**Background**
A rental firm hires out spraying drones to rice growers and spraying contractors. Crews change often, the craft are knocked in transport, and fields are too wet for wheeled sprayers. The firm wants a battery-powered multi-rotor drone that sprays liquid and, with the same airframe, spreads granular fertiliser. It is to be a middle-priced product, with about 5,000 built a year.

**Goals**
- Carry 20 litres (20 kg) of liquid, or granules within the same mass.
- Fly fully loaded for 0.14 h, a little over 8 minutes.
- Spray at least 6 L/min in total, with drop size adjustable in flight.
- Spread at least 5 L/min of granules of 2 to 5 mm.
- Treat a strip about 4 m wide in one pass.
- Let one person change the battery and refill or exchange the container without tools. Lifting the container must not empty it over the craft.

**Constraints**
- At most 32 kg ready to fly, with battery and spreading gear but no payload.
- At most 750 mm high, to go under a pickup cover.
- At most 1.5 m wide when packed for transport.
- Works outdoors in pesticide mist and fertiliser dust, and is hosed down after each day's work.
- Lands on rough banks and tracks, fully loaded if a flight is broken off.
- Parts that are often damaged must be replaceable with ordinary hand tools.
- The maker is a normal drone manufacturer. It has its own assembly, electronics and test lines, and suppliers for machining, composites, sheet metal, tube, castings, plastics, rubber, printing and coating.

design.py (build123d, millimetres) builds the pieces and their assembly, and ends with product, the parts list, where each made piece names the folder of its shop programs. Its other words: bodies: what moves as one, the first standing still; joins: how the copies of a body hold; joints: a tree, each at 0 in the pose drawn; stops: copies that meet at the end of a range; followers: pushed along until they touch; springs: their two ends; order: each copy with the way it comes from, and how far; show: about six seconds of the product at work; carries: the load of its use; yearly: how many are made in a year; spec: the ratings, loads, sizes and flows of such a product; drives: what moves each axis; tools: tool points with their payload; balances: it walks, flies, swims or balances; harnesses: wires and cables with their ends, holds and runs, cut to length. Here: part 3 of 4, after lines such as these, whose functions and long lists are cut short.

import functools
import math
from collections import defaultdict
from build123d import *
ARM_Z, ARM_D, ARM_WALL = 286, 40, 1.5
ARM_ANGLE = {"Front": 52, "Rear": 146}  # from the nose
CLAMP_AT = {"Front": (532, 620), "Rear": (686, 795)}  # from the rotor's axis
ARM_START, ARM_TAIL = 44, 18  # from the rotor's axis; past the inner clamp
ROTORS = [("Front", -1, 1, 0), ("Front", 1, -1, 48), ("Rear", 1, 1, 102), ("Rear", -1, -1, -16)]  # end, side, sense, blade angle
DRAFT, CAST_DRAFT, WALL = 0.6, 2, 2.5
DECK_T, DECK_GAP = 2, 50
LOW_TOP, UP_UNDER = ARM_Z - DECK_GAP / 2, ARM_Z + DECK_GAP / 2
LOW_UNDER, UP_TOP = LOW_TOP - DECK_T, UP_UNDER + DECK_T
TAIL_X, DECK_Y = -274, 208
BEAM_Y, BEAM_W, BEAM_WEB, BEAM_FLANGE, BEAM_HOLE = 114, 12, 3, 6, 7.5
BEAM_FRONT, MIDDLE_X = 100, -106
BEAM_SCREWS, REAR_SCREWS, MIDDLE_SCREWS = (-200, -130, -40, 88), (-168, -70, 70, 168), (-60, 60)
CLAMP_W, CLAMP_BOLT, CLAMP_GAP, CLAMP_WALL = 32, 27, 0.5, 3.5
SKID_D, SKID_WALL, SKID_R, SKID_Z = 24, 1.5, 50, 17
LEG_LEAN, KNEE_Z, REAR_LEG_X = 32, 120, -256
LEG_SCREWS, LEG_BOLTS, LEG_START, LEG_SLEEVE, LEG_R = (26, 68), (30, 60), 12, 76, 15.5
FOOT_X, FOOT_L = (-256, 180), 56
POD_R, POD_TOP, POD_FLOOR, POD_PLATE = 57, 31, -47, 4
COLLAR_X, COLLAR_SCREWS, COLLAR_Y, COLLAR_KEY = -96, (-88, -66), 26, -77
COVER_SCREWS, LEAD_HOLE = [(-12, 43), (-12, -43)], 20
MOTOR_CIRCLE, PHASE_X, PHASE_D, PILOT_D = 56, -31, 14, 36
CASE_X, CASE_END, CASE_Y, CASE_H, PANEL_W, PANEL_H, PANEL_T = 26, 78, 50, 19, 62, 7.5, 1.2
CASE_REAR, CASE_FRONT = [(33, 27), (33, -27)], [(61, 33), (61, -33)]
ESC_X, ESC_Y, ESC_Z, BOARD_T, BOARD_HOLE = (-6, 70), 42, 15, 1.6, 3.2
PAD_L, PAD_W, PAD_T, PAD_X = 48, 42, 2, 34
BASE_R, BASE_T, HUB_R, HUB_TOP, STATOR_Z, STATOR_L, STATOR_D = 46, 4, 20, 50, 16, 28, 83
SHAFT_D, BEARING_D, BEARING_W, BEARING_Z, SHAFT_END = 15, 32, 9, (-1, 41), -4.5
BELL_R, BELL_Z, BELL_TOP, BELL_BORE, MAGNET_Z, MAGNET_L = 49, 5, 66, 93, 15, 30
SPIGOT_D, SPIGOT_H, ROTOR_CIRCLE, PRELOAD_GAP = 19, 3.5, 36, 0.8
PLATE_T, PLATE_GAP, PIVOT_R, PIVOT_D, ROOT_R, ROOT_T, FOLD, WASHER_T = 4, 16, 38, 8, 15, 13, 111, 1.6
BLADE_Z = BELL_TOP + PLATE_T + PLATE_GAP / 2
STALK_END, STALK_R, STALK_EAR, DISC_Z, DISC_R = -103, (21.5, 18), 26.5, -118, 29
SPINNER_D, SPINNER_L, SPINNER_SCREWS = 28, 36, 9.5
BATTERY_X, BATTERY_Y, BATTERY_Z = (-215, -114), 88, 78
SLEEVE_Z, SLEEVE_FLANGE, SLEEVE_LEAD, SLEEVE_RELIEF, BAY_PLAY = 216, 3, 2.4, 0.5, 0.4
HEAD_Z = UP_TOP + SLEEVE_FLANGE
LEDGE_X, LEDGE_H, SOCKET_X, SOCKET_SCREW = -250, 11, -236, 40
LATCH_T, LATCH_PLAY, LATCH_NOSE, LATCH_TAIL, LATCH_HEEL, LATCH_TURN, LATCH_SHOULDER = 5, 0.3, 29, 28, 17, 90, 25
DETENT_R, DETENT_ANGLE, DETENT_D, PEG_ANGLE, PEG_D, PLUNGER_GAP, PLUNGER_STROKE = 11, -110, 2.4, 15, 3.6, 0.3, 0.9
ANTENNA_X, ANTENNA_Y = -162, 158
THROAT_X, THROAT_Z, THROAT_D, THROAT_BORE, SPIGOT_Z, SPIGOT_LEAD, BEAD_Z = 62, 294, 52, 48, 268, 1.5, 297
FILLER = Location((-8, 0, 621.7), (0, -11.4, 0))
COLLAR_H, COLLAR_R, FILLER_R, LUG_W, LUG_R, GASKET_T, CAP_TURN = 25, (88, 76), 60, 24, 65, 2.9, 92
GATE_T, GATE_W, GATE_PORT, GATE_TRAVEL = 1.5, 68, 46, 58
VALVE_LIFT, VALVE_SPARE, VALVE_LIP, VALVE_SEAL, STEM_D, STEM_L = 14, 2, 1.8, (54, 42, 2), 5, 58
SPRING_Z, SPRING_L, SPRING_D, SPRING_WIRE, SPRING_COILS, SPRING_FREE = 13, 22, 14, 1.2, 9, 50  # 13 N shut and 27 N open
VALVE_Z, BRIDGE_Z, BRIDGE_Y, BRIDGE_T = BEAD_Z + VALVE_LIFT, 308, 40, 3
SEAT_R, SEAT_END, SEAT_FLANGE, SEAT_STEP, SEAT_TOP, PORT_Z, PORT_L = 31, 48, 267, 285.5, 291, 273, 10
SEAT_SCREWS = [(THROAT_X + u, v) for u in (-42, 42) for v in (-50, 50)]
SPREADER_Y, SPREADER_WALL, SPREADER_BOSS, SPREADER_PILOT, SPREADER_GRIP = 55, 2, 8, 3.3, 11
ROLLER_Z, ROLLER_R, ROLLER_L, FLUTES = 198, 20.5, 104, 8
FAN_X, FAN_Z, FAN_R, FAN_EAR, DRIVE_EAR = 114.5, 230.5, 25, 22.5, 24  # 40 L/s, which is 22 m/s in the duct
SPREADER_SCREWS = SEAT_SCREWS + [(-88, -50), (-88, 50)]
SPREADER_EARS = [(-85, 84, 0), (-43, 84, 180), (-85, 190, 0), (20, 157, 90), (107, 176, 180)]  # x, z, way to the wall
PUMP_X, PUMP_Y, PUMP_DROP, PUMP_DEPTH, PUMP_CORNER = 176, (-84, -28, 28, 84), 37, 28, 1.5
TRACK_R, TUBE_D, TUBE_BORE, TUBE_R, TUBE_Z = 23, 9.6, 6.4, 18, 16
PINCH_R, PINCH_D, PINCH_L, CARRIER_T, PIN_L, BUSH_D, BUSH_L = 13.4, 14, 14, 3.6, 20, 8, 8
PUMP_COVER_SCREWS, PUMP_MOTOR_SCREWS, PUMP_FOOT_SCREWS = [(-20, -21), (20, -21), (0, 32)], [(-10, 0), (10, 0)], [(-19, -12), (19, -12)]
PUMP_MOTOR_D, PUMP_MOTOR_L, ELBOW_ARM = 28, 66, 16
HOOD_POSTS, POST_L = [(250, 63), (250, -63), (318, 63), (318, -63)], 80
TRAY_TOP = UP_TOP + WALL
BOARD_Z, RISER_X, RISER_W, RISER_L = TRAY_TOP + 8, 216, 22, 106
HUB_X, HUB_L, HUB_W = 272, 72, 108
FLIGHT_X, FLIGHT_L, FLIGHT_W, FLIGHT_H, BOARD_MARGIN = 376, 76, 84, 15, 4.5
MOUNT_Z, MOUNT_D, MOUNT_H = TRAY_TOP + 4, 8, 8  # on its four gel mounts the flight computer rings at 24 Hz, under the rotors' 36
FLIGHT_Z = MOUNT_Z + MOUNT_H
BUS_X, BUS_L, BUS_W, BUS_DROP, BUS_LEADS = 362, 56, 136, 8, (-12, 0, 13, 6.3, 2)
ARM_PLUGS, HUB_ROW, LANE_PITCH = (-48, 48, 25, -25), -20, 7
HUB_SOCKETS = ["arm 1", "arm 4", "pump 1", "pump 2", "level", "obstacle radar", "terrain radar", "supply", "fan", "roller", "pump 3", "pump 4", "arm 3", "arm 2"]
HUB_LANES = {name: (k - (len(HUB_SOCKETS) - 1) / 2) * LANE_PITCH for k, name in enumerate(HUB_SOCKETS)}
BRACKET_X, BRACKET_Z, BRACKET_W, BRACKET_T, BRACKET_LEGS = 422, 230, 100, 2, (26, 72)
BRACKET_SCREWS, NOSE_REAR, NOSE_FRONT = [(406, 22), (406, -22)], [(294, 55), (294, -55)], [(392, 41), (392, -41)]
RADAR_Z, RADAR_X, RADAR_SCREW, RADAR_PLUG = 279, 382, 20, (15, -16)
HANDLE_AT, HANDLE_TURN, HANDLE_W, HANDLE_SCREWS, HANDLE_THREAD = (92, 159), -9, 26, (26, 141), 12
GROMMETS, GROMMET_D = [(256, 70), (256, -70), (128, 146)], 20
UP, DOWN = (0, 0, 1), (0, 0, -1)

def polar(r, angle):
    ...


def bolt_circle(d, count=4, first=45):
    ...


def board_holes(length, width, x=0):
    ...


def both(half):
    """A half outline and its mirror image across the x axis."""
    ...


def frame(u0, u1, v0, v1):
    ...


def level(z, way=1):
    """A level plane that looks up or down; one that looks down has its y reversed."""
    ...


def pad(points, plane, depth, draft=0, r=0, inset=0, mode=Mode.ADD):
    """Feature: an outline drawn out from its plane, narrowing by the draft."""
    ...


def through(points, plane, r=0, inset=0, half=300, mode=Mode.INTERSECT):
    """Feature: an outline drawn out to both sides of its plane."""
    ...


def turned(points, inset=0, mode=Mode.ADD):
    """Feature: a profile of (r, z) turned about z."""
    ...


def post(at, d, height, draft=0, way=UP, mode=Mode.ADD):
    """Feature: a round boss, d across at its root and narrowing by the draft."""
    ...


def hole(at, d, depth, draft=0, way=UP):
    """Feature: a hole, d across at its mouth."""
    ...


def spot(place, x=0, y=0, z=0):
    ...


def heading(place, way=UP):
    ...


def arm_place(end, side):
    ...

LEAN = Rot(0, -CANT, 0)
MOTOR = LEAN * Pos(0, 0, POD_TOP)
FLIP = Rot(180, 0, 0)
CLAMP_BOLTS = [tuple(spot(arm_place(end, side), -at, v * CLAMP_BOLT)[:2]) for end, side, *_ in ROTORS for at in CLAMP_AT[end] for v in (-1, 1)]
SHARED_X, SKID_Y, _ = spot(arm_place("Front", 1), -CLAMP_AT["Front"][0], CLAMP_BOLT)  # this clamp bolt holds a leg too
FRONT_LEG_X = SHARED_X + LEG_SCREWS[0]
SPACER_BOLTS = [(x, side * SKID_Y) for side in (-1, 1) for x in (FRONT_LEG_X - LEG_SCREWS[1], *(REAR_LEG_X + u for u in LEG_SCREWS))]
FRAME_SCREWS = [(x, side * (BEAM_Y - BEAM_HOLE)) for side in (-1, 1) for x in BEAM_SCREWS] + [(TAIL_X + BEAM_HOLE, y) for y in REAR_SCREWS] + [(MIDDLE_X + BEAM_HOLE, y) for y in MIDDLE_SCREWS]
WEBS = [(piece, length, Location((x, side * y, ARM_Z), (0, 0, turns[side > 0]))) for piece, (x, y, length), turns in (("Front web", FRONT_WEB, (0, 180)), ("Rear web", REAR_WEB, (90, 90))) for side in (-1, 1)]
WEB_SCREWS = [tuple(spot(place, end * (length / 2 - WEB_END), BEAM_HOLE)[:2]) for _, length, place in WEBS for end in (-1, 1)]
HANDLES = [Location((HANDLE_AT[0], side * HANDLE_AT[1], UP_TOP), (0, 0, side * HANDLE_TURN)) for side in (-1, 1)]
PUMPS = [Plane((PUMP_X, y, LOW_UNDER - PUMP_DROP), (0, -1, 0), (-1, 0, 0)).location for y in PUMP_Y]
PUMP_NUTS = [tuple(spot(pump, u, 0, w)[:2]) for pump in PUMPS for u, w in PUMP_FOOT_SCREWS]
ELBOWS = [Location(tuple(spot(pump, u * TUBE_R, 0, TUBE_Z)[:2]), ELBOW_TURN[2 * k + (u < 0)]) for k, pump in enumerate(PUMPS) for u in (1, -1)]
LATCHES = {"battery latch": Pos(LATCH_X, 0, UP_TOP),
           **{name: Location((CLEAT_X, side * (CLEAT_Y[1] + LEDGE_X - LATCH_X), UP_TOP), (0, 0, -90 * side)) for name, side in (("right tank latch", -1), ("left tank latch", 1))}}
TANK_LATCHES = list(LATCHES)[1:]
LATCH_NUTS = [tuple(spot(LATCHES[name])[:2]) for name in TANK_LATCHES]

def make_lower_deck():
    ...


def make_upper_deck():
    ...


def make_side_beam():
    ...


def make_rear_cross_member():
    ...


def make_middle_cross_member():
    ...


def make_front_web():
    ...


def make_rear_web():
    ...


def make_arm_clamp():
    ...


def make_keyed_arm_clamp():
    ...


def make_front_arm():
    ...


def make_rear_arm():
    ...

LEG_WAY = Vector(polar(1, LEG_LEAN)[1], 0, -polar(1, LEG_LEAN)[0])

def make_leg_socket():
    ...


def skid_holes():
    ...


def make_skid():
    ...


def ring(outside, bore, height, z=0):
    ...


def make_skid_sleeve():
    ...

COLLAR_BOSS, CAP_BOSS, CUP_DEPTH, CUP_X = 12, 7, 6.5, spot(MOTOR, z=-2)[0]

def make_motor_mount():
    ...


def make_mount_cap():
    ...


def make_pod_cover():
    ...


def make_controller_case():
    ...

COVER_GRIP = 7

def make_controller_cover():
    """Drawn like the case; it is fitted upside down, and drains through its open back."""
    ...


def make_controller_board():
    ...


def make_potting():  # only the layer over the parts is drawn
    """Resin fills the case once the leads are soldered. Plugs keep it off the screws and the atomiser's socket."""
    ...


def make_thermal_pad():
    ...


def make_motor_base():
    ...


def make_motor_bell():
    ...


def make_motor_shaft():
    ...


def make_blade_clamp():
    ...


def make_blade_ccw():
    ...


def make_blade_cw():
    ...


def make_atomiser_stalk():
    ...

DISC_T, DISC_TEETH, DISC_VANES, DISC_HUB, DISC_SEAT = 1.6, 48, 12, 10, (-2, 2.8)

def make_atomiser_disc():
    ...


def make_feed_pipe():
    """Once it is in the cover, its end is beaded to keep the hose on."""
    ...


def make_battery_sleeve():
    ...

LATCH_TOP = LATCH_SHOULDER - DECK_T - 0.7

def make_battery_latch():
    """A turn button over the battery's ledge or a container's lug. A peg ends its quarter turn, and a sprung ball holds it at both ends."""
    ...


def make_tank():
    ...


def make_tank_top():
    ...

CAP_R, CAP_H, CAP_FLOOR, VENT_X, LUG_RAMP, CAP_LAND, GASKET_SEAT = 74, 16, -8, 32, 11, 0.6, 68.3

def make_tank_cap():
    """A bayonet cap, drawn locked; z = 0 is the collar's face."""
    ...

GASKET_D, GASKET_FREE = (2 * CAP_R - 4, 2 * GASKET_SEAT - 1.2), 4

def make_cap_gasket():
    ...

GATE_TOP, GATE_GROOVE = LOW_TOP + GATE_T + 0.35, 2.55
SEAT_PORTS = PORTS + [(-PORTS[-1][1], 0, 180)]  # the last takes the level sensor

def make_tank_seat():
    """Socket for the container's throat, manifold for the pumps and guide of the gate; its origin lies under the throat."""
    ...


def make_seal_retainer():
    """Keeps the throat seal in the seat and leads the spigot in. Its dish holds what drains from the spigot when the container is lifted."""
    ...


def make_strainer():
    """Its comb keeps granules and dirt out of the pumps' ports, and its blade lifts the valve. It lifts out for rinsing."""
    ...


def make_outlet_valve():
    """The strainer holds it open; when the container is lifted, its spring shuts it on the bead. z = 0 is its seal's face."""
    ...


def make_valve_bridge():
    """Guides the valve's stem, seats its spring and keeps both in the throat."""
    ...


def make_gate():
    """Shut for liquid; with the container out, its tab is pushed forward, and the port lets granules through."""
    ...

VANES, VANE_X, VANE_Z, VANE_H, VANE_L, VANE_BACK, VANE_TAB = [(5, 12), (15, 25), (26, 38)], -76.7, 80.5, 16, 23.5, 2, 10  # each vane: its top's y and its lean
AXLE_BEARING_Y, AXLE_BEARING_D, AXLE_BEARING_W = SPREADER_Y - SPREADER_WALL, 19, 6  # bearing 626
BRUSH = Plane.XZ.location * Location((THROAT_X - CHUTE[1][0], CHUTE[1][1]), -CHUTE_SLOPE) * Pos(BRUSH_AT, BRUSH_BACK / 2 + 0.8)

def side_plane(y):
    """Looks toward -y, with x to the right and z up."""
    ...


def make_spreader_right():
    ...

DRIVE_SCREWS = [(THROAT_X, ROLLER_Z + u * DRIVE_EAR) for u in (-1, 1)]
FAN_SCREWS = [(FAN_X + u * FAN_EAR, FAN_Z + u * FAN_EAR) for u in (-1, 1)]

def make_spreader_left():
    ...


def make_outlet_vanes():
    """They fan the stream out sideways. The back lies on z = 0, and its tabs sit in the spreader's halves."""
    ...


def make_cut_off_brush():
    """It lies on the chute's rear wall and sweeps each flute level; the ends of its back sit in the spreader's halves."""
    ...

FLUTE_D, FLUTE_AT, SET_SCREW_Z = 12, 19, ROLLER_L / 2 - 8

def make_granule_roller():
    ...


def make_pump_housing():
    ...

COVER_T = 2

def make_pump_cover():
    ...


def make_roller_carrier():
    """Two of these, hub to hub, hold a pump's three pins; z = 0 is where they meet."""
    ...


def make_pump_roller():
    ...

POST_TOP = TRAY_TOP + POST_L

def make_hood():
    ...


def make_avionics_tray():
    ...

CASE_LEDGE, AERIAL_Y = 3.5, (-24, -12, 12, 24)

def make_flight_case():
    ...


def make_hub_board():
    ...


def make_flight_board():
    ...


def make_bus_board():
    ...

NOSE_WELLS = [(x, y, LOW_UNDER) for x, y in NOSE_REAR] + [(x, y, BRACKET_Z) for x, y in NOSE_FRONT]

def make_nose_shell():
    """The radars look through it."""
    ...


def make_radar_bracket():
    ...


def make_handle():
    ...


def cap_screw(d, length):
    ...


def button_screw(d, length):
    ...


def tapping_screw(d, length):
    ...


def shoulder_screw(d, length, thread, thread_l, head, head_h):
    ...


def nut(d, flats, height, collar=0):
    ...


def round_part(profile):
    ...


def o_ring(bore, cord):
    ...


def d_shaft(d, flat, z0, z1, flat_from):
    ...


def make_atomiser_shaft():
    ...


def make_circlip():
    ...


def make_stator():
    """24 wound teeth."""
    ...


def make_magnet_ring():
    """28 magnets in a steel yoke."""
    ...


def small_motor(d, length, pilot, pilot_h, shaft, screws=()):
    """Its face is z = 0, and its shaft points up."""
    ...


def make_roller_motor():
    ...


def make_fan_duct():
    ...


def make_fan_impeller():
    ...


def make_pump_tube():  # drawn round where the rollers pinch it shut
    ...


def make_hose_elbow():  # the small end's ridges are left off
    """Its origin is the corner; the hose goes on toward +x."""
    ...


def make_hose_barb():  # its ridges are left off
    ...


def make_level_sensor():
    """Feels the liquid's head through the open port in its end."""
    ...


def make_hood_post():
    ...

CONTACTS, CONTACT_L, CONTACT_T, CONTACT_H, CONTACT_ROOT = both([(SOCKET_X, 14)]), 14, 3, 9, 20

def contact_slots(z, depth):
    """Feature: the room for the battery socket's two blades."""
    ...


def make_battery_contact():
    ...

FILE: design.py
def make_plunger_body():
    with BuildPart() as body:
        turned([(0, -12), (2.1, -12), (2.5, -11.6), (2.5, -0.4), (2.1, 0), (1.46, 0), (1.46, -0.18), (1.55, -0.18), (1.55, -7.4), (0, -7.4)])
        pad(frame(-3, 3, -0.4, 0.4), level(-12), 0.9, mode=Mode.SUBTRACT)
    return body.part


def make_plunger_ball():
    with BuildPart() as ball:
        with Locations((0, 0, PLUNGER_STROKE - 1.5)):
            Sphere(1.5)
    return ball.part


HAND_W, HAND_H, HAND_BAR = 96, 32, 374  # the opening under the battery's handle


def make_battery():
    """Its tapered foot finds the sleeve, and a wedge under its head centres it before the sprung contacts meet."""
    x0, x1 = BATTERY_X
    plan, wedge = frame(x0, x1, -BATTERY_Y, BATTERY_Y), 1.1
    with BuildPart() as pack:
        pad(plan, level(BATTERY_Z + 10), HEAD_Z - BATTERY_Z - 10, r=6)
        pad(plan, level(BATTERY_Z + 10, -1), 10, 20, r=6)
        pad(frame(x0 + 22, x1 - 22, -BATTERY_Y, BATTERY_Y), level(BATTERY_Z), 4, mode=Mode.SUBTRACT)
        pad(plan, level(HEAD_Z, -1), 16, r=6, inset=-wedge)
        pad(plan, level(HEAD_Z - 16, -1), 14, 5, r=6, inset=-wedge)
        for k in range(6):
            for side in (-1, 1):
                pad(frame(x0 + 13 + 14 * k, x0 + 18 + 14 * k, side * BATTERY_Y - 2.5, side * BATTERY_Y + 2.5), level(BATTERY_Z + 18), 186, mode=Mode.SUBTRACT)
        through([(-232, HEAD_Z, 1), (-230, 352), (-216, 362), (-124, 358), (x1 + 2, 338), (x1 + 2, HEAD_Z, 1)], Plane.XZ, 6, half=32, mode=Mode.ADD)
        through([(-222, HEAD_Z, 1), (-220, 354), (-126, 354), (x1 + 1, 336), (x1 + 1, HEAD_Z, 1)], Plane.XZ, 8, half=BATTERY_Y + 6, mode=Mode.ADD)
        through([(-221, 345), (-217, HAND_BAR + 12), (-157, HAND_BAR + 12), (-128, 350)], Plane.XZ, 6, half=HAND_W / 2 + 12, mode=Mode.ADD)
        through([(-240, HAND_BAR - HAND_H), (-240, 400), (-180, 400), (-180, HAND_BAR, 4), (-100, HAND_BAR), (-100, HAND_BAR - HAND_H)], Plane.XZ, half=HAND_W / 2, mode=Mode.SUBTRACT)
        pad(frame(LEDGE_X, -225, -30, 30), level(HEAD_Z), LEDGE_H, r=3)
        contact_slots(HEAD_Z, CONTACT_H + 1)
        for x, y in CONTACTS:
            pad(frame(x - CONTACT_L / 2, x + CONTACT_L / 2, y - CONTACT_T / 2, y + CONTACT_T / 2), level(HEAD_Z), 1.5, 35, inset=-1, mode=Mode.SUBTRACT)
    return pack.part


def make_battery_socket():
    with BuildPart() as socket:
        pad(frame(SOCKET_X - 10, SOCKET_X + 10, -30, 30), level(UP_TOP, -1), 34, r=2)
        pad(frame(SOCKET_X - 12, SOCKET_X + 12, -SOCKET_SCREW - 7, SOCKET_SCREW + 7), level(UP_TOP), SLEEVE_FLANGE, r=4)
        contact_slots(HEAD_Z - CONTACT_ROOT, CONTACT_ROOT)
        for side in (-1, 1):
            hole((SOCKET_X, side * SOCKET_SCREW, UP_TOP), 4.5, SLEEVE_FLANGE)
    return socket.part


def antenna(d, height):
    return round_part([(0, -9), (5, -9), (5, 0), (d / 2 + 3, 0), (d / 2 + 3, 18), (d / 2, 22), (d / 2, height, 3), (0, height)])


def radar(length, width, height, plug=None):
    """Its back is z = 0."""
    with BuildPart() as unit:
        pad(frame(-length / 2, length / 2, -width / 2, width / 2), Plane.XY, height, 4, r=8)
        for side in (-1, 1):
            hole((0, side * RADAR_SCREW, 0), 4, 10)
        if plug:
            post((*plug, 0), 10, 6, way=DOWN)
    return unit.part


# ---------------------------------------------------------------- Where each copy goes, and in what order

places, bodies, joins, joints, stops, followers, springs, drives, order = defaultdict(list), {"airframe": []}, [], [], [], [], [], [], []


def put(steps, piece, *spots, way=UP, travel=40, body=None, join=None, **more):
    """Places copies of a piece, each coming from its own direction way. Gives the last one's name."""
    for k, place in enumerate(spots):
        places[piece].append(place)
        name, come = f"{piece}-{len(places[piece])}", heading(place, way)
        if k and steps[-1].get("from") == come:
            steps[-1]["put"].append(name)
        else:
            steps.append({"put": [name], **({"from": come, "travel": travel} if steps and not {"along", "path", "in_place"} & set(more) else {}), **more})
        if body:
            bodies.setdefault(body, []).append(name)
        if join:
            joins.append([name, *join])
    return name


def put_group(steps, name, group, come, travel, **more):
    steps += [{"group": name, "steps": group}, {"put": ["@" + name], "from": list(come), "travel": travel, **more}]


def put_bearing(steps, piece, place, way, body, housing):
    put(steps, piece + " outer ring", place, way=way, join=(housing, "press"))
    steps[-1]["put"].append(put([], piece + " inner ring", place, body=body))
    return steps[-1]["put"][-1]


def driven(name, place, pair, rated, peak, rpm, way=UP):
    joints.append({"name": name, "type": "hinge", "on": "airframe", "moves": name, "at": spot(place), "axis": heading(place, way)})
    drives.append({"joint": name, "by": list(pair), "rated": rated, "peak": peak, "speed": 6 * rpm})


def on_top(points, z, place=Location()):
    return [place * Pos(x, y, z) for x, y in points]


def beneath(points, z, place=Location()):
    return [place * Pos(x, y, z) * FLIP for x, y in points]


def fit_motor(steps, n, motor, spun):
    rotor, unit, bell_unit = f"rotor {n}", [], []
    base = put(unit, "Motor base", motor)
    lower, upper = (put_bearing(unit, "Motor bearing", motor * Pos(0, 0, z), way, rotor, base) for z, way in zip(BEARING_Z, (DOWN, UP)))
    stator = put(unit, "Stator", motor, travel=60, join=(base, "glue"))
    put(unit, "Preload wave washer", motor * Pos(0, 0, HUB_TOP), body=rotor)  # wave washers are drawn flat, at their fitted height
    bell = put(bell_unit, "Motor bell", spun, body=rotor)
    magnets = put(bell_unit, "Magnet ring", spun, way=DOWN, travel=60, body=rotor, join=(bell, "glue"))
    shaft = put(bell_unit, "Motor shaft", spun, travel=90, body=rotor, join=(bell, "press"))
    joins.extend([ring_name, shaft, "press"] for ring_name in (lower, upper))  # a push fit between circlip and wave washer
    put_group(unit, f"bell {n}", bell_unit, heading(motor), 80)
    put(unit, "Circlip", spun * Pos(0, 0, BEARING_Z[0] - 1), way=DOWN, body=rotor, join=(shaft, "snap"))
    put_group(steps, f"motor {n}", unit, heading(motor), 40)
    put(steps, "Screw M4x12, thread lock", *beneath(bolt_circle(MOTOR_CIRCLE), -POD_PLATE, motor))
    driven(rotor, motor * Pos(0, 0, BLADE_Z), (stator, magnets), 6.5, 11, 2800)


def fit_controller(steps, n, pod):
    unit = []
    case = put(unit, "Controller case", pod)
    put(unit, "Thermal pad", pod * Pos(PAD_X, 0, (ESC_Z + CASE_H - WALL - PAD_T) / 2), way=DOWN)
    put(unit, "Speed controller board", pod * Pos(0, 0, ESC_Z) * FLIP)
    put_group(steps, f"controller {n}", unit, DOWN, 60)
    put(steps, "Screw M3x12", *beneath(CASE_REAR, ESC_Z - BOARD_T, pod))
    put(steps, "Controller potting", pod, join=(case, "glue"), in_place="poured")
    put(steps, "Controller cover", pod * FLIP, travel=50)
    put(steps, "Screw M3x16", *beneath(CASE_FRONT, ESC_Z - BOARD_T - COVER_GRIP, pod), travel=60)


def fit_atomiser(steps, n, pod):
    name, lean, unit, bowl = f"atomiser {n}", pod * LEAN, [], []
    motor = lean * Pos(0, 0, STALK_END + WALL) * Rot(0, 180, 0)
    put(unit, "Atomiser stalk", lean)
    case = put(unit, "Atomiser motor", motor, way=DOWN, travel=90)
    unit[-1]["put"].append(shaft := put([], "Atomiser motor shaft", motor, body=name))
    put(unit, "Screw M3x8", *beneath(both([(0, SPINNER_SCREWS)]), STALK_END, lean))
    cover = put(bowl, "Pod cover", pod)
    put_group(bowl, name, unit, heading(lean, DOWN), 30)
    put(bowl, "Tapping screw 2.9x9.5", *beneath(both([(0, STALK_EAR)]), POD_FLOOR - WALL, lean))
    put(bowl, "Feed pipe", lean, way=DOWN, travel=90, join=(cover, "glue"))
    put(bowl, "Atomiser disc", lean * Pos(0, 0, DISC_Z), way=DOWN, body=name)
    put(bowl, "Lock nut M3", lean * Pos(0, 0, DISC_Z + DISC_SEAT[0]) * FLIP, body=name)
    put_group(steps, f"pod cover {n}", bowl, DOWN, 50)
    put(steps, "Screw M3x12", *beneath(COVER_SCREWS, -3, pod), travel=60)
    driven(name, lean * Pos(0, 0, DISC_Z), (case, shaft), 0.03, 0.08, 16000)


def fit_arm(n, end, side, angle):
    """The frame's jig carries each pod, and pins each bolt hole, until the decks are bolted together."""
    pod, unit = arm_place(end, side), []
    mount = put(unit, "Motor mount", pod)
    put(unit, "Phase wire bush", pod * MOTOR * Pos(PHASE_X, 0, -POD_PLATE), way=DOWN, join=(mount, "press"))
    fit_motor(unit, n, pod * MOTOR, pod * MOTOR * Rot(0, 0, angle - side * ARM_ANGLE[end]))
    tube = put(unit, end + " arm", pod, way=DOWN)
    put(unit, "Arm root bush", pod * Pos(-CLAMP_AT[end][1] - ARM_TAIL, 0, 0) * Rot(0, -90, 0), join=(tube, "press"))
    put(unit, "Mount cap", pod * FLIP)
    put(unit, "Screw M4x20, thread lock", *beneath([(x, v * COLLAR_Y) for x in COLLAR_SCREWS for v in (-1, 1)], -CLAMP_GAP - CAP_BOSS, pod))
    fit_controller(unit, n, pod)
    fit_atomiser(unit, n, pod)
    clamps = [(piece, pod * Pos(-at, 0, 0)) for piece, at in zip(("Arm clamp", "Keyed arm clamp"), CLAMP_AT[end])]
    for piece, place in clamps:
        put(order, piece, place * FLIP, way=DOWN, travel=60)
    put_group(order, f"arm {n}", unit, UP, 80)
    for piece, place in clamps:
        put(order, piece, place)


def fit_propeller(n, end, side, sense, angle):
    rotor, unit = f"rotor {n}", []
    hub = arm_place(end, side) * MOTOR * Rot(0, 0, angle - side * ARM_ANGLE[end])
    pivots, top = [hub * Rot(0, 0, turn) * Pos(PIVOT_R, 0, 0) for turn in (0, 180)], BELL_TOP + 2 * PLATE_T + PLATE_GAP
    put(unit, "Blade clamp", hub * Pos(0, 0, BELL_TOP), body=rotor)
    spacers = [put(unit, "Clamp spacer", at, body=rotor) for at in on_top(bolt_circle(ROTOR_CIRCLE), BELL_TOP + PLATE_T, hub)]
    for k, pivot in enumerate(pivots):
        fold = f"blade {n}{'ab'[k]}"
        washer = put(unit, "Friction washer", pivot * Pos(0, 0, BELL_TOP + PLATE_T), body=rotor)
        name = put(unit, "Propeller blade CCW" if sense > 0 else "Propeller blade CW", pivot * Pos(0, 0, BLADE_Z), body=fold)
        put(unit, "Friction washer", pivot * Pos(0, 0, BLADE_Z + ROOT_T / 2), body=rotor)
        joints.append({"name": "fold " + fold, "type": "hinge", "on": rotor, "moves": fold, "at": spot(pivot, z=BLADE_Z), "axis": heading(pivot), "range": [-FOLD, FOLD], "holds_by": [washer, name]})
        stops.extend({"joint": "fold " + fold, "at": at, "between": [name, spacer]} for at, spacer in ((FOLD, spacers[2 * k]), (-FOLD, spacers[2 * k - 1])))
    put(unit, "Blade clamp", hub * Pos(0, 0, top - PLATE_T), body=rotor)
    put(unit, "Washer M8", *[pivot * Pos(0, 0, top) for pivot in pivots], body=rotor)
    put(unit, "Blade bolt", *[pivot * Pos(0, 0, top + WASHER_T) for pivot in pivots], body=rotor)
    put(unit, "Washer M6", *[pivot * Pos(0, 0, BELL_TOP) * FLIP for pivot in pivots], body=rotor)
    put(unit, "Lock nut M6", *[pivot * Pos(0, 0, BELL_TOP - WASHER_T) * FLIP for pivot in pivots], body=rotor)
    put_group(order, f"propeller {n}", unit, heading(hub), 40)
    put(order, "Screw M4x35, thread lock", *on_top(bolt_circle(ROTOR_CIRCLE), top, hub), body=rotor)


def fit_pump(n, pump):
    name, unit, head, loop = f"pump {n}", [], [], []
    middle, pins = pump * Pos(0, 0, TUBE_Z), bolt_circle(2 * PINCH_R, 3, 90)
    put(unit, "Pump housing", pump)
    case = put(unit, "Pump motor", pump, way=DOWN)
    unit[-1]["put"].append(shaft := put([], "Pump motor shaft", pump, body=name))
    put(unit, "Screw M3x8", *on_top(PUMP_MOTOR_SCREWS, 3, pump))
    tube = put(loop, "Pump tube", middle)
    put(loop, "Hose elbow", *[place * Pos(0, 0, PORT_Z) for place in ELBOWS[2 * n - 2:2 * n]], join=(tube, "press"))  # the tube is pushed over a barb
    put_group(unit, f"pump tube {n}", loop, heading(pump), 40)
    back = put(head, "Roller carrier", middle * Rot(0, 180, 0), body=name, join=(shaft, "press"))
    axles = [put(head, "Roller pin", at, body=name, join=(back, "press")) for at in on_top(pins, -PIN_L / 2, middle)]
    for k, place in enumerate(on_top(pins, 0, middle), 1):  # each also rolls freely on its pin
        bushed = []
        roller = put(bushed, "Pump roller", place, body=name)
        put(bushed, "Roller bush", place * Pos(0, 0, -BUSH_L / 2), body=name, join=(roller, "press"))
        put_group(head, f"pump roller {n}.{k}", bushed, heading(pump), 40)
    front = put(head, "Roller carrier", middle, body=name, join=(shaft, "press"))
    joins.extend([axle, front, "press"] for axle in axles)
    put_group(unit, f"pump head {n}", head, heading(pump), 40)
    put(unit, "Pump cover", pump * Pos(0, 0, PUMP_DEPTH))
    put(unit, "Tapping screw 2.9x9.5", *on_top(PUMP_COVER_SCREWS, PUMP_DEPTH + COVER_T, pump))
    put_group(order, name, unit, DOWN, 80)
    put(order, "Screw M4x8, nylon patch", *beneath(PUMP_NUTS[2 * n - 2:2 * n], LOW_UNDER - 3))
    driven(name, middle, (case, shaft), 0.36, 0.9, 700)


def fit_spreader():
    """Axle and bearing are pressed on the bench, with the roller's other end on the anvil."""
    unit, spindle, face = [], [], SPREADER_Y + SPREADER_BOSS
    axle, motor, fan = (side_plane(y).location * Pos(x, z) for x, y, z in ((THROAT_X, 0, ROLLER_Z), (THROAT_X, face, ROLLER_Z), (FAN_X, face, FAN_Z)))
    put(unit, "Spreader left half", Location())
    case = put(unit, "Roller motor", motor, way=DOWN, travel=50)
    unit[-1]["put"].append(shaft := put([], "Roller motor shaft", motor, body="granule roller"))
    duct = put(unit, "Spreader fan", fan, way=DOWN)
    unit[-1]["put"].append(impeller := put([], "Spreader fan impeller", fan, body="spreader fan"))
    put(unit, "Tapping screw 2.9x9.5", *beneath(DRIVE_SCREWS + FAN_SCREWS, 0, side_plane(face + WALL).location), travel=70)
    roller = put(spindle, "Granule roller", axle * Rot(0, 180, 0), body="granule roller")
    pin = put(spindle, "Roller stub axle", axle * Pos(0, 0, AXLE_BEARING_Y + AXLE_BEARING_W - 30), body="granule roller", join=(roller, "press"))
    joins.append([put_bearing(spindle, "Roller bearing", axle * Pos(0, 0, AXLE_BEARING_Y), UP, "granule roller", "Spreader right half-1"), pin, "press"])
    put_group(unit, "roller", spindle, (0, -1, 0), 70)
    put(unit, "Set screw M4x8", Location((THROAT_X, SET_SCREW_Z, ROLLER_Z + 10.5)), travel=70, body="granule roller")
    put(unit, "Outlet vanes", Plane.YZ.offset(VANE_X).location * Pos(0, VANE_Z), way=(-1, 0, 0), travel=60)
    put(unit, "Cut-off brush", BRUSH, travel=70)
    put(unit, "Spreader right half", Location(), way=(0, -1, 0), travel=80)  # its polypropylene seat goes over the bearing by hand
    put(unit, "Tapping screw 2.9x9.5", *on_top([ear[:2] for ear in SPREADER_EARS], 3, Plane.XZ.location), travel=70)
    put_group(order, "spreader", unit, DOWN, 60)
    driven("granule roller", axle, (case, shaft), 1.5, 3, 100)
    driven("spreader fan", fan, (duct, impeller), 0.029, 0.06, 36000)

def fit_tank_seat():
    throat, unit = Pos(THROAT_X, 0, 0), []
    ports = [throat * Location((x, y, PORT_Z), (0, 0, angle)) * Rot(0, 90, 0) for x, y, angle in SEAT_PORTS]
    gate = put(order, "Gate", throat * Pos(0, 0, LOW_TOP), travel=60, body="gate")
    seat = put(unit, "Tank seat", throat)
    seal = put(unit, "Gate seal", throat * Pos(0, 0, LOW_TOP + GATE_T + GATE_GROOVE / 2), way=DOWN)
    put(unit, "Throat seal", throat * Pos(0, 0, SEAT_STEP + 1.5))
    put(unit, "Seal retainer", throat * Pos(0, 0, SEAT_TOP), join=(seat, "weld"))
    put(unit, "Hose barb", *ports[:-1])
    put(unit, "Level sensor", ports[-1])
    put_group(order, "tank seat", unit, UP, 60)
    put(order, "Tapping screw 4.2x19", *on_top(SEAT_SCREWS, SEAT_FLANGE))
    put(order, "Tapping screw 4.2x13", *on_top(SPREADER_SCREWS[4:], LOW_TOP))
    joints.append({"name": "gate", "type": "slide", "on": "airframe", "moves": "gate", "at": [THROAT_X, 0, LOW_TOP], "axis": [1, 0, 0], "range": [0, GATE_TRAVEL], "holds_by": [seal, gate]})
    stops.extend({"joint": "gate", "at": at, "between": [gate, other]} for at, other in ((0, "Middle cross member-1"), (GATE_TRAVEL, seat)))


def fit_skid(side):
    plane, unit = Pos(0, side * SKID_Y, 0), []
    skid = put(unit, "Skid", plane)
    for x in FOOT_X:
        put(unit, "Skid sleeve", plane * Pos(x, 0, SKID_Z) * Rot(0, 90, 0), join=(skid, "glue"), along=skid)
    for x, turn in ((REAR_LEG_X, 180), (FRONT_LEG_X, 0)):
        put(unit, "Leg socket", plane * Location((x, 0, LOW_UNDER), (0, 0, turn)), way=tuple(-LEG_WAY), travel=90)
    bolts = [plane * Pos(at) * Rot(-90 * side, 0, 0) for at in skid_holes()]
    put(unit, "Screw M4x40", *[bolt * Pos(0, 0, LEG_R + 0.5) for bolt in bolts], travel=50)
    put(unit, "Lock nut M4", *[bolt * FLIP * Pos(0, 0, LEG_R + 0.5) for bolt in bolts])
    put_group(order, "left skid" if side > 0 else "right skid", unit, DOWN, 40)


def fit_lower_deck():
    deck_name = put(order, "Lower deck", Pos(0, 0, LOW_UNDER))
    put(order, "Clinch nut M4", *on_top(PUMP_NUTS + NOSE_REAR, LOW_TOP), join=(deck_name, "press"))
    put(order, "Grommet", *on_top(GROMMETS, LOW_UNDER), join=(deck_name, "snap"))
    put(order, "Radio antenna", *beneath(both([(ANTENNA_X, -ANTENNA_Y)]), LOW_UNDER))
    put(order, "Antenna nut", *on_top(both([(ANTENNA_X, ANTENNA_Y)]), LOW_TOP))
    put(order, "Side beam", Pos(0, -BEAM_Y, ARM_Z), travel=60)
    put(order, "Side beam", Pos(0, BEAM_Y, ARM_Z) * FLIP, way=DOWN, travel=60)
    put(order, "Rear cross member", Location((TAIL_X, 0, ARM_Z), (0, 0, -90)), travel=60)
    put(order, "Middle cross member", Location((MIDDLE_X, 0, ARM_Z), (0, 0, -90)), travel=60)
    put(order, "Screw M4x8, nylon patch", *beneath(FRAME_SCREWS, LOW_UNDER))
    fit_spreader()
    fit_tank_seat()


def fit_upper_deck():
    unit, sleeve_screws = [], [at for at in FRAME_SCREWS if at[0] in BEAM_SCREWS[:2]]
    deck_name = put(unit, "Upper deck", Pos(0, 0, UP_UNDER))
    put(unit, "Clinch nut M4", *beneath(HOOD_POSTS + LATCH_NUTS + both([(SOCKET_X, SOCKET_SCREW)]), UP_UNDER), join=(deck_name, "press"))
    put(unit, "Standoff M3x10", *beneath(board_holes(BUS_L, BUS_W, BUS_X), UP_TOP), way=DOWN, join=(deck_name, "press"))
    put(unit, "Bus board", Pos(BUS_X, 0, UP_UNDER - BUS_DROP) * FLIP)
    put(unit, "Screw M3x8", *beneath(board_holes(BUS_L, BUS_W, BUS_X), UP_UNDER - BUS_DROP - BOARD_T))
    put(unit, "Battery socket", Location(), travel=50)
    unit[-1]["put"].extend(put([], "Battery contact", place) for place in on_top(CONTACTS, HEAD_Z))
    put(unit, "Screw M4x8, nylon patch", *on_top(both([(SOCKET_X, SOCKET_SCREW)]), HEAD_Z))
    put(unit, "RTK antenna", *on_top(both([(ANTENNA_X, -ANTENNA_Y)]), UP_TOP))
    put(unit, "Antenna nut", *beneath(both([(ANTENNA_X, ANTENNA_Y)]), UP_UNDER))
    for piece, _, place in WEBS:
        put(unit, piece, place, way=DOWN, travel=60)
    put(unit, "Screw M4x8, nylon patch", *on_top(WEB_SCREWS, UP_TOP), travel=110)
    for place in HANDLES:
        put(unit, "Handle", place)
        put(unit, "Screw M4x12, thread lock", *beneath([(u, 0) for u in HANDLE_SCREWS], -DECK_T, place))
    put(order, "Deck spacer", *on_top(SPACER_BOLTS, LOW_TOP), travel=60)
    put_group(order, "upper deck", unit, UP, 80)
    put(order, "Screw M4x8, nylon patch", *beneath(WEB_SCREWS, LOW_UNDER), travel=200)
    put(order, "Battery sleeve", Location(), travel=120)
    put(order, "Screw M4x8, nylon patch", *on_top([at for at in FRAME_SCREWS if at not in sleeve_screws], UP_TOP))
    put(order, "Screw M4x12, thread lock", *on_top(sleeve_screws, HEAD_Z))
    nutted = [at for at in CLAMP_BOLTS if at[0] != SHARED_X]
    put(order, "Screw M5x65", *on_top(nutted, UP_TOP), travel=80)
    over_pumps = [at for at in nutted if abs(at[1]) < PUMP_Y[-1] + PUMP_MOTOR_D / 2]  # these nuts go in from the side, in an open spanner
    for piece, z in (("Washer M5", LOW_UNDER), ("Lock nut M5", LOW_UNDER - 1)):
        put(order, piece, *beneath([at for at in nutted if at not in over_pumps], z), travel=200)
        for at in over_pumps:
            put(order, piece, *beneath([at], z), path=[[0, 0, -12], [0, math.copysign(50, at[1]), 0], [0, 0, -190]])
    for side in (-1, 1):
        fit_skid(side)
    put(order, "Screw M5x65", *on_top([at for at in CLAMP_BOLTS + SPACER_BOLTS if at not in nutted], UP_TOP), travel=80)


def fit_latch(name):
    place, unit = LATCHES[name], []
    nose = place * Pos(*polar(DETENT_R, DETENT_ANGLE), PLUNGER_GAP) * FLIP
    latch = put(unit, "Battery latch", place, body=name)
    put(unit, "Ball plunger body", nose, travel=20, body=name)
    unit[-1]["put"].append(ball := put([], "Ball plunger ball", nose, body=name + " ball"))
    put_group(order, name, unit, UP, 40)
    put(order, "Latch wave washer", place * Pos(0, 0, LATCH_TOP + 0.05))
    on_nut = name in TANK_LATCHES  # the screw's shoulder seats on a clinch nut, or on the cross member
    if on_nut:
        put(order, "Washer M5", place * Pos(0, 0, LATCH_TOP + 0.6))
    put(order, "Latch screw", place * Pos(0, 0, LATCH_SHOULDER - DECK_T + 0.9 * on_nut))
    joints.append({"name": name, "type": "hinge", "on": "airframe", "moves": name, "at": spot(place), "axis": UP, "range": [0, LATCH_TURN], "holds_by": [ball, "Upper deck-1"]})
    joints.append({"name": name + " ball", "type": "slide", "on": name, "moves": name + " ball", "at": spot(nose), "axis": UP, "range": [0, PLUNGER_STROKE]})
    stops.extend({"joint": name, "at": at, "between": [latch, "Upper deck-1"]} for at in (0, LATCH_TURN))
    followers.append({"joint": name + " ball", "between": [ball, "Upper deck-1"], "toward": -1})


def fit_battery():
    put(order, "Battery", Location(), travel=260, body="battery")
    fit_latch("battery latch")
    # A hand lifts the battery; its weight seats it, and the latch keeps it down
    joints.append({"name": "battery", "type": "slide", "on": "airframe", "moves": "battery", "at": [sum(BATTERY_X) / 2, 0, ARM_Z], "axis": UP, "range": [0, 260], "comes_out": True, "holds_by": "hand", "after": {"battery latch": LATCH_TURN}})


def fit_nose():
    unit, base, corners = [], [], board_holes(FLIGHT_L, FLIGHT_W, FLIGHT_X)
    bracket = put(unit, "Radar bracket", Location())
    put(unit, "Clinch nut M4", *beneath(BRACKET_SCREWS, UP_UNDER - BRACKET_T), *on_top(NOSE_FRONT, BRACKET_Z + BRACKET_T), join=(bracket, "press"))
    for piece, place in (("Obstacle radar", Pos(BRACKET_X, 0, RADAR_Z) * Rot(0, 90, 0)), ("Terrain radar", Pos(RADAR_X, 0, BRACKET_Z) * FLIP)):
        put(unit, piece, place)
        put(unit, "Screw M4x10, nylon patch", *beneath(both([(0, RADAR_SCREW)]), -BRACKET_T, place))
    put_group(order, "radars", unit, DOWN, 60)
    tray = put(base, "Avionics tray", Location())
    put(base, "Insert M3x4", *on_top(corners, MOUNT_Z), travel=80, join=(tray, "press"))
    put_group(order, "avionics tray", base, UP, 100)
    put(order, "Screw M4x10, nylon patch", *on_top(BRACKET_SCREWS, TRAY_TOP), travel=60)
    put(order, "Hood post", *on_top(HOOD_POSTS, TRAY_TOP), travel=100)
    put(order, "Hub board", Pos(HUB_X, 0, BOARD_Z), travel=100)
    put(order, "Tapping screw 2.9x9.5", *on_top(board_holes(HUB_L, HUB_W, HUB_X), BOARD_Z + BOARD_T), travel=80)
    put(order, "Gel mount", *on_top(corners, MOUNT_Z), travel=80)
    put(order, "Flight board", Pos(FLIGHT_X, 0, FLIGHT_Z), travel=80)
    put(order, "Flight computer case", Pos(FLIGHT_X, 0, FLIGHT_Z + BOARD_T), travel=80)
    put(order, "Screw M3x8", *on_top(corners, FLIGHT_Z + BOARD_T + CASE_LEDGE), travel=60)
    put(order, "Nose shell", Location(), way=DOWN, travel=130)
    put(order, "Screw M4x8, nylon patch", *[Pos(x, y, z - 3) * FLIP for x, y, z in NOSE_WELLS], travel=80)
    put(order, "Hood", Location(), travel=220)
    put(order, "Screw M4x8, nylon patch", *on_top(HOOD_POSTS, POST_TOP + WALL))


UNLATCHED = dict.fromkeys(TANK_LATCHES, LATCH_TURN)


def fit_container():
    unit, lid, poppet, mouth, throat = [], [], [], FILLER * Pos(0, 0, COLLAR_H), Pos(THROAT_X, 0, VALVE_Z)
    strainer = put(order, "Strainer", Pos(THROAT_X, 0, 0), travel=60, join=("Tank seat-1", "rests"))
    tank = put(unit, "Tank", Location(), body="container")
    valve = put(poppet, "Outlet valve", throat, body="valve")
    seal = put(poppet, "Valve seal", throat, way=DOWN, travel=10, body="valve", join=(valve, "snap"))
    put_group(unit, "valve", poppet, UP, 320)
    spring = put(unit, "Valve spring", throat * Pos(0, 0, SPRING_Z), travel=300, body="container")
    bridge = put(unit, "Valve bridge", Pos(THROAT_X, 0, BRIDGE_Z), travel=300, body="container")
    put(unit, "Tapping screw 2.9x9.5", *on_top(both([(THROAT_X, BRIDGE_Y)]), BRIDGE_Z + BRIDGE_T), travel=300, body="container")
    top = put(unit, "Tank top", Location(), travel=80, body="container", join=(tank, "weld"))
    cap = put(lid, "Tank cap", mouth, body="cap")
    gasket = put(lid, "Cap gasket", mouth * Pos(0, 0, (GASKET_T - GASKET_FREE) / 2), way=DOWN, body="cap", join=(cap, "press"))  # stretched over the cap's step
    put(lid, "Vent valve", mouth * Pos(VENT_X, 0, CAP_FLOOR + WALL), body="cap", join=(cap, "snap"))
    put_group(unit, "cap", lid, heading(mouth), 30, turn={"at": spot(mouth), "axis": heading(mouth), "angle": 90})
    for name in TANK_LATCHES:
        fit_latch(name)
    put_group(order, "container", unit, UP, 150)  # with both latches open
    # Two hands lift the container; its weight seats it, and the latches keep it down
    joints.append({"name": "container", "type": "slide", "on": "airframe", "moves": "container", "at": [THROAT_X, 0, THROAT_Z], "axis": UP, "range": [0, 160], "comes_out": True, "holds_by": "hand", "after": UNLATCHED})
    joints.append({"name": "outlet valve", "type": "slide", "on": "container", "moves": "valve", "at": spot(throat), "axis": UP, "range": [-VALVE_LIFT, VALVE_SPARE], "after": {**UNLATCHED, "container": 2 * VALVE_LIFT}})
    stops.extend({"joint": "outlet valve", "at": at, "between": pair} for at, pair in ((-VALVE_LIFT, [seal, tank]), (VALVE_SPARE, [valve, bridge])))
    followers.append({"joint": "outlet valve", "between": [valve, strainer], "toward": -1})
    springs.append({"copy": spring, "from": ["valve", spot(throat, z=SPRING_Z)], "to": ["container", spot(throat, z=SPRING_Z + SPRING_L)]})
    joints.append({"name": "cap", "type": "hinge", "on": "container", "moves": "cap", "at": spot(mouth), "axis": heading(mouth), "range": [0, CAP_TURN], "holds_by": [gasket, top]})  # it lifts off at its open stop
    stops.extend({"joint": "cap", "at": at, "between": [cap, top]} for at in (0, CAP_TURN))


def fit_all():
    fit_lower_deck()
    for n, pump in enumerate(PUMPS, 1):
        fit_pump(n, pump)
    for n, (end, side, _, angle) in enumerate(ROTORS, 1):
        fit_arm(n, end, side, angle)
    fit_upper_deck()
    fit_nose()
    fit_battery()
    fit_container()
    for n, row in enumerate(ROTORS, 1):
        fit_propeller(n, *row)


fit_all()


def copies(piece, shape):
    return [place * shape for place in places[piece]]


if __name__ == "__main__":
    assembly = Compound(children=[
        *copies("Lower deck", make_lower_deck()),  # Lower deck
        *copies("Upper deck", make_upper_deck()),  # Upper deck
        *copies("Side beam", make_side_beam()),  # Side beam
        *copies("Rear cross member", make_rear_cross_member()),  # Rear cross member
        *copies("Middle cross member", make_middle_cross_member()),  # Middle cross member
        *copies("Front web", make_front_web()),  # Front web
        *copies("Rear web", make_rear_web()),  # Rear web
        *copies("Arm clamp", make_arm_clamp()),  # Arm clamp
        *copies("Keyed arm clamp", make_keyed_arm_clamp()),  # Keyed arm clamp
        *copies("Front arm", make_front_arm()),  # Front arm
        *copies("Rear arm", make_rear_arm()),  # Rear arm
        *copies("Leg socket", make_leg_socket()),  # Leg socket
        *copies("Skid", make_skid()),  # Skid
        *copies("Skid sleeve", make_skid_sleeve()),  # Skid sleeve
        *copies("Motor mount", make_motor_mount()),  # Motor mount
        *copies("Mount cap", make_mount_cap()),  # Mount cap
        *copies("Pod cover", make_pod_cover()),  # Pod cover
        *copies("Controller case", make_controller_case()),  # Controller case
        *copies("Controller cover", make_controller_cover()),  # Controller cover
        *copies("Speed controller board", make_controller_board()),  # Speed controller board
        *copies("Thermal pad", make_thermal_pad()),  # Thermal pad
        *copies("Motor base", make_motor_base()),  # Motor base
        *copies("Motor bell", make_motor_bell()),  # Motor bell
        *copies("Motor shaft", make_motor_shaft()),  # Motor shaft
        *copies("Blade clamp", make_blade_clamp()),  # Blade clamp
        *copies("Propeller blade CCW", make_blade_ccw()),  # Propeller blade CCW
        *copies("Propeller blade CW", make_blade_cw()),  # Propeller blade CW
        *copies("Atomiser stalk", make_atomiser_stalk()),  # Atomiser stalk
        *copies("Atomiser disc", make_atomiser_disc()),  # Atomiser disc
        *copies("Feed pipe", make_feed_pipe()),  # Feed pipe
        *copies("Battery sleeve", make_battery_sleeve()),  # Battery sleeve
        *copies("Battery latch", make_battery_latch()),  # Battery latch
        *copies("Tank", make_tank()),  # Tank
        *copies("Tank top", make_tank_top()),  # Tank top
        *copies("Tank cap", make_tank_cap()),  # Tank cap
        *copies("Cap gasket", make_cap_gasket()),  # Cap gasket
        *copies("Tank seat", make_tank_seat()),  # Tank seat
        *copies("Seal retainer", make_seal_retainer()),  # Seal retainer
        *copies("Strainer", make_strainer()),  # Strainer
        *copies("Outlet valve", make_outlet_valve()),  # Outlet valve
        *copies("Valve seal", ring(*VALVE_SEAL)),  # Valve seal
        *copies("Valve spring", ring(SPRING_D, SPRING_D - 2 * SPRING_WIRE, SPRING_L)),  # Valve spring
        *copies("Valve bridge", make_valve_bridge()),  # Valve bridge
        *copies("Gate", make_gate()),  # Gate
        *copies("Spreader right half", make_spreader_right()),  # Spreader right half
        *copies("Spreader left half", make_spreader_left()),  # Spreader left half
        *copies("Outlet vanes", make_outlet_vanes()),  # Outlet vanes
        *copies("Granule roller", make_granule_roller()),  # Granule roller
        *copies("Pump housing", make_pump_housing()),  # Pump housing
        *copies("Pump cover", make_pump_cover()),  # Pump cover
        *copies("Roller carrier", make_roller_carrier()),  # Roller carrier
        *copies("Pump roller", make_pump_roller()),  # Pump roller
        *copies("Hood", make_hood()),  # Hood
        *copies("Avionics tray", make_avionics_tray()),  # Avionics tray
        *copies("Flight computer case", make_flight_case()),  # Flight computer case
        *copies("Hub board", make_hub_board()),  # Hub board
        *copies("Flight board", make_flight_board()),  # Flight board
        *copies("Bus board", make_bus_board()),  # Bus board
        *copies("Nose shell", make_nose_shell()),  # Nose shell
        *copies("Radar bracket", make_radar_bracket()),  # Radar bracket
        *copies("Handle", make_handle()),  # Handle
        *copies("Stator", make_stator()),  # Stator
        *copies("Magnet ring", make_magnet_ring()),  # Magnet ring
        *copies("Motor bearing outer ring", ring(BEARING_D, 20.5, BEARING_W)),  # Motor bearing outer ring
        *copies("Motor bearing inner ring", ring(20.4, SHAFT_D, BEARING_W)),  # Motor bearing inner ring
        *copies("Preload wave washer", ring(18.6, 15.3, PRELOAD_GAP)),  # Preload wave washer
        *copies("Circlip", make_circlip()),  # Circlip
        *copies("Controller potting", make_potting()),  # Controller potting
        *copies("Clamp spacer", ring(8, 4.3, PLATE_GAP)),  # Clamp spacer
        *copies("Friction washer", ring(28, 8.2, (PLATE_GAP - ROOT_T) / 2)),  # Friction washer
        *copies("Blade bolt", shoulder_screw(PIVOT_D, 25, 6, 11, 13, 5.5)),  # Blade bolt
        *copies("Atomiser motor", small_motor(SPINNER_D, SPINNER_L, 10, 2, 4, both([(0, SPINNER_SCREWS)]))),  # Atomiser motor
        *copies("Atomiser motor shaft", make_atomiser_shaft()),  # Atomiser motor shaft
        *copies("Pump motor", small_motor(PUMP_MOTOR_D, PUMP_MOTOR_L, 12, 2, 6, PUMP_MOTOR_SCREWS)),  # Pump motor
        *copies("Pump motor shaft", d_shaft(6, 2.5, -13.9, 27, 5.1)),  # Pump motor shaft
        *copies("Pump tube", make_pump_tube()),  # Pump tube
        *copies("Roller pin", round_part(frame(0, 2, 0, 20))),  # Roller pin
        *copies("Roller bush", ring(BUSH_D, 4.04, BUSH_L)),  # Roller bush
        *copies("Hose elbow", make_hose_elbow()),  # Hose elbow
        *copies("Hose barb", make_hose_barb()),  # Hose barb
        *copies("Level sensor", make_level_sensor()),  # Level sensor
        *copies("Gate seal", o_ring(57, 3)),  # Gate seal
        *copies("Throat seal", o_ring(51.5, 3)),  # Throat seal
        *copies("Vent valve", round_part([(1.8, -5), (2.6, -5), (3.6, -WALL), (3, -WALL), (3, 0), (7, 0), (6, 3), (1.8, 3)])),  # Vent valve
        *copies("Roller motor", make_roller_motor()),  # Roller motor
        *copies("Roller motor shaft", d_shaft(6, 2.5, -13.9, 30, 12)),  # Roller motor shaft
        *copies("Spreader fan", make_fan_duct()),  # Spreader fan
        *copies("Spreader fan impeller", make_fan_impeller()),  # Spreader fan impeller
        *copies("Cut-off brush", make_cut_off_brush()),  # Cut-off brush
        *copies("Roller stub axle", round_part(frame(0, 3, 0, 30))),  # Roller stub axle
        *copies("Roller bearing outer ring", ring(AXLE_BEARING_D, 10.3, AXLE_BEARING_W)),  # Roller bearing outer ring
        *copies("Roller bearing inner ring", ring(10.2, 6, AXLE_BEARING_W)),  # Roller bearing inner ring
        *copies("Battery", make_battery()),  # Battery
        *copies("Battery socket", make_battery_socket()),  # Battery socket
        *copies("Battery contact", make_battery_contact()),  # Battery contact
        *copies("RTK antenna", antenna(22, 94)),  # RTK antenna
        *copies("Radio antenna", antenna(18, 77)),  # Radio antenna
        *copies("Obstacle radar", radar(52, 66, 22, RADAR_PLUG)),  # Obstacle radar
        *copies("Terrain radar", radar(56, 60, 22)),  # Terrain radar
        *copies("Grommet", round_part([(8.4, -3), (9.5, -3), (10.4, 0), (9.95, 0), (9.95, 2), (12, 2), (12, 3.6, 1), (8.4, 3.6, 1)])),  # Grommet
        *copies("Phase wire bush", round_part([(6, -1), (8, -1), (8, 0), (7.1, 0), (7.1, POD_PLATE), (6.9, POD_PLATE), (6.9, POD_PLATE + BASE_T + 0.5), (6, POD_PLATE + BASE_T + 0.5)])),  # Phase wire bush
        *copies("Arm root bush", round_part([(17, -8), (18.2, -8), (18.8, -4), (18.3, -4), (18.8, 0), (20, 0), (20, 1.5), (17, 1.5, 1)])),  # Arm root bush
        *copies("Deck spacer", ring(10, 5.3, DECK_GAP)),  # Deck spacer
        *copies("Hood post", make_hood_post()),  # Hood post
        *copies("Gel mount", round_part([(0, -4), (1.5, -4), (1.5, 0), (MOUNT_D / 2, 0), (MOUNT_D / 2, MOUNT_H), (1.5, MOUNT_H), (1.5, MOUNT_H - 3.6), (0, MOUNT_H - 3.6)])),  # Gel mount
        *copies("Latch screw", shoulder_screw(5, LATCH_SHOULDER, 4, 8, 9, 4)),  # Latch screw
        *copies("Latch wave washer", ring(10, 5.3, 0.5)),  # Latch wave washer
        *copies("Ball plunger body", make_plunger_body()),  # Ball plunger body
        *copies("Ball plunger ball", make_plunger_ball()),  # Ball plunger ball
        *copies("Clinch nut M4", round_part([(2, -0.9), (2.7, -0.9), (2.7, 0), (3.95, 0), (3.95, 2), (2, 2)])),  # Clinch nut M4
        *copies("Standoff M3x10", ring(4.2, 3, BUS_DROP + DECK_T)),  # Standoff M3x10
        *copies("Insert M3x4", ring(4, 3, 4, -4)),  # Insert M3x4
        *copies("Antenna nut", nut(10, 16, 5)),  # Antenna nut
        *copies("Lock nut M3", nut(3, 5.5, 2.4, 1.5)),  # Lock nut M3
        *copies("Lock nut M4", nut(4, 7, 3.2, 1.8)),  # Lock nut M4
        *copies("Lock nut M5", nut(5, 8, 4.7, 1.5)),  # Lock nut M5
        *copies("Lock nut M6", nut(6, 10, 5.2, 1.8)),  # Lock nut M6
        *copies("Washer M5", ring(10, 5.3, 1)),  # Washer M5
        *copies("Washer M6", ring(12, 6.4, WASHER_T)),  # Washer M6
        *copies("Washer M8", ring(16, 8.4, WASHER_T)),  # Washer M8
        *copies("Screw M3x8", button_screw(3, 8)),  # Screw M3x8
        *copies("Screw M3x12", cap_screw(3, 12)),  # Screw M3x12
        *copies("Screw M3x16", cap_screw(3, 16)),  # Screw M3x16
        *copies("Screw M4x8, nylon patch", button_screw(4, 8)),  # Screw M4x8, nylon patch
        *copies("Screw M4x10, nylon patch", button_screw(4, 10)),  # Screw M4x10, nylon patch
        *copies("Screw M4x12, thread lock", cap_screw(4, 12)),  # Screw M4x12, thread lock
        *copies("Screw M4x20, thread lock", cap_screw(4, 20)),  # Screw M4x20, thread lock
        *copies("Screw M4x35, thread lock", cap_screw(4, 35)),  # Screw M4x35, thread lock
        *copies("Screw M4x40", cap_screw(4, 40)),  # Screw M4x40
        *copies("Screw M5x65", cap_screw(5, 65)),  # Screw M5x65
        *copies("Set screw M4x8", round_part(frame(0, 2, -8, 0))),  # Set screw M4x8
        *copies("Tapping screw 2.9x9.5", tapping_screw(2.9, 9.5)),  # Tapping screw 2.9x9.5
        *copies("Tapping screw 2.9x13", tapping_screw(2.9, 13)),  # Tapping screw 2.9x13
        *copies("Tapping screw 4.2x13", tapping_screw(4.2, 13)),  # Tapping screw 4.2x13
        *copies("Tapping screw 4.2x19", tapping_screw(4.2, 19)),  # Tapping screw 4.2x19
    ])

# ---------------------------------------------------------------- Wiring

# Rails: 48 V from the battery, through its own fuse and switch, to the bus board, 132 A in hover; from there 33 A to each arm and,
#   behind 10 A, 6.5 A to the hub. The hub makes 12 V 1 A twice: for the flight computer, and for radars and level sensor, each behind 0.5 A;
#   the second stands in for the first through a diode. 3.3 V is made on each board.
# Rotor motors: each has its speed controller, fed by its arm loom and commanded over CAN, which limits current and heat; they run sensorless and have no brakes.
# Atomisers: drivers of their own, fed behind 2 A and commanded by the arm's speed controller.
# Pumps, granule roller and fan: drivers and Hall encoders of their own, each behind 2 A on the hub (the fan 3.5 A), with PWM out and speed back.
#   Pumps and roller have a direction line too: the left pumps turn against the right ones, and all turn back to drain their hoses.
# Stop: the handset cuts the motors by radio
harnesses = []
BACK, AHEAD = (-1, 0, 0), (1, 0, 0)


def end_on(copy, by, at, out, place=Location(), **more):
    return {"on": copy, "by": by, "at": spot(place, *at), "out": heading(place, out), **more}


def socket(board_name, ref, **more):
    return {"board": board_name, "ref": ref, **more}


def hub_socket(name):
    return socket("Hub board-1", f"J{HUB_SOCKETS.index(name) + 1}", keyed="marked sleeve", after="Hub board-1")


def riser(name):
    """A hub cable is bedded in sealant on the riser's edge."""
    return {"by": "glue", "on": "Avionics tray-1", "at": [RISER_X + RISER_W / 2 - 2.6, HUB_LANES[name], UP_TOP + WALL / 2], "along": UP}


def over_hub(name, start="hub", hold="riser", length=95):
    return [start, length, [HUB_X + HUB_ROW - 13, HUB_LANES[name], 362], hold]


def tie(deck_name, bridge, d):
    x, y, angle = bridge
    return {"tie": deck_name + " deck-1", "at": [x, y, LOW_TOP + d / 2 if deck_name == "Lower" else UP_UNDER - d / 2], "along": [*polar(1, angle), 0]}


def mirrored(points, side):
    return [[x, side * y, z] for x, y, z in points]


def cable(kind, d, start, end, nets, amps=0.1):
    """Pin to pin; the cores that carry the supply are red and black."""
    signals = iter(("yellow", "green", "white"))
    colours = ["red" if net[0] == "+" else "black" if net == "GND" else next(signals) for net in nets]
    return {"kind": kind, "d": d, "from": start, "to": end, "cores": [[net, str(k), str(k), colour, amps if colour in ("red", "black") else 0.05] for k, (net, colour) in enumerate(zip(nets, colours), 1)]}


def drive_cable(k, start, end, amps):
    return cable("5x0.2 cable", 3.9, start, end, [f"+48V_{k}", "GND", f"PWM{k}", f"TACH{k}", f"DIR{k}"], amps)


def harness(name, after, ends, runs, **more):
    harnesses.append({"name": name, "after": after, "ends": ends, "runs": runs, **more})


def hose(name, after, start, length, points, end):
    harness(name, after, {"a": start, "b": end}, [["a", length, *points, "b"]], cables=[{"kind": "black PU hose 6x4", "d": 6, "from": "a", "to": "b"}])


def elbow_end(k):
    return end_on(f"Hose elbow-{k}", "fitting", (ELBOW_ARM, 0, 0), AHEAD, places["Hose elbow"][k - 1])
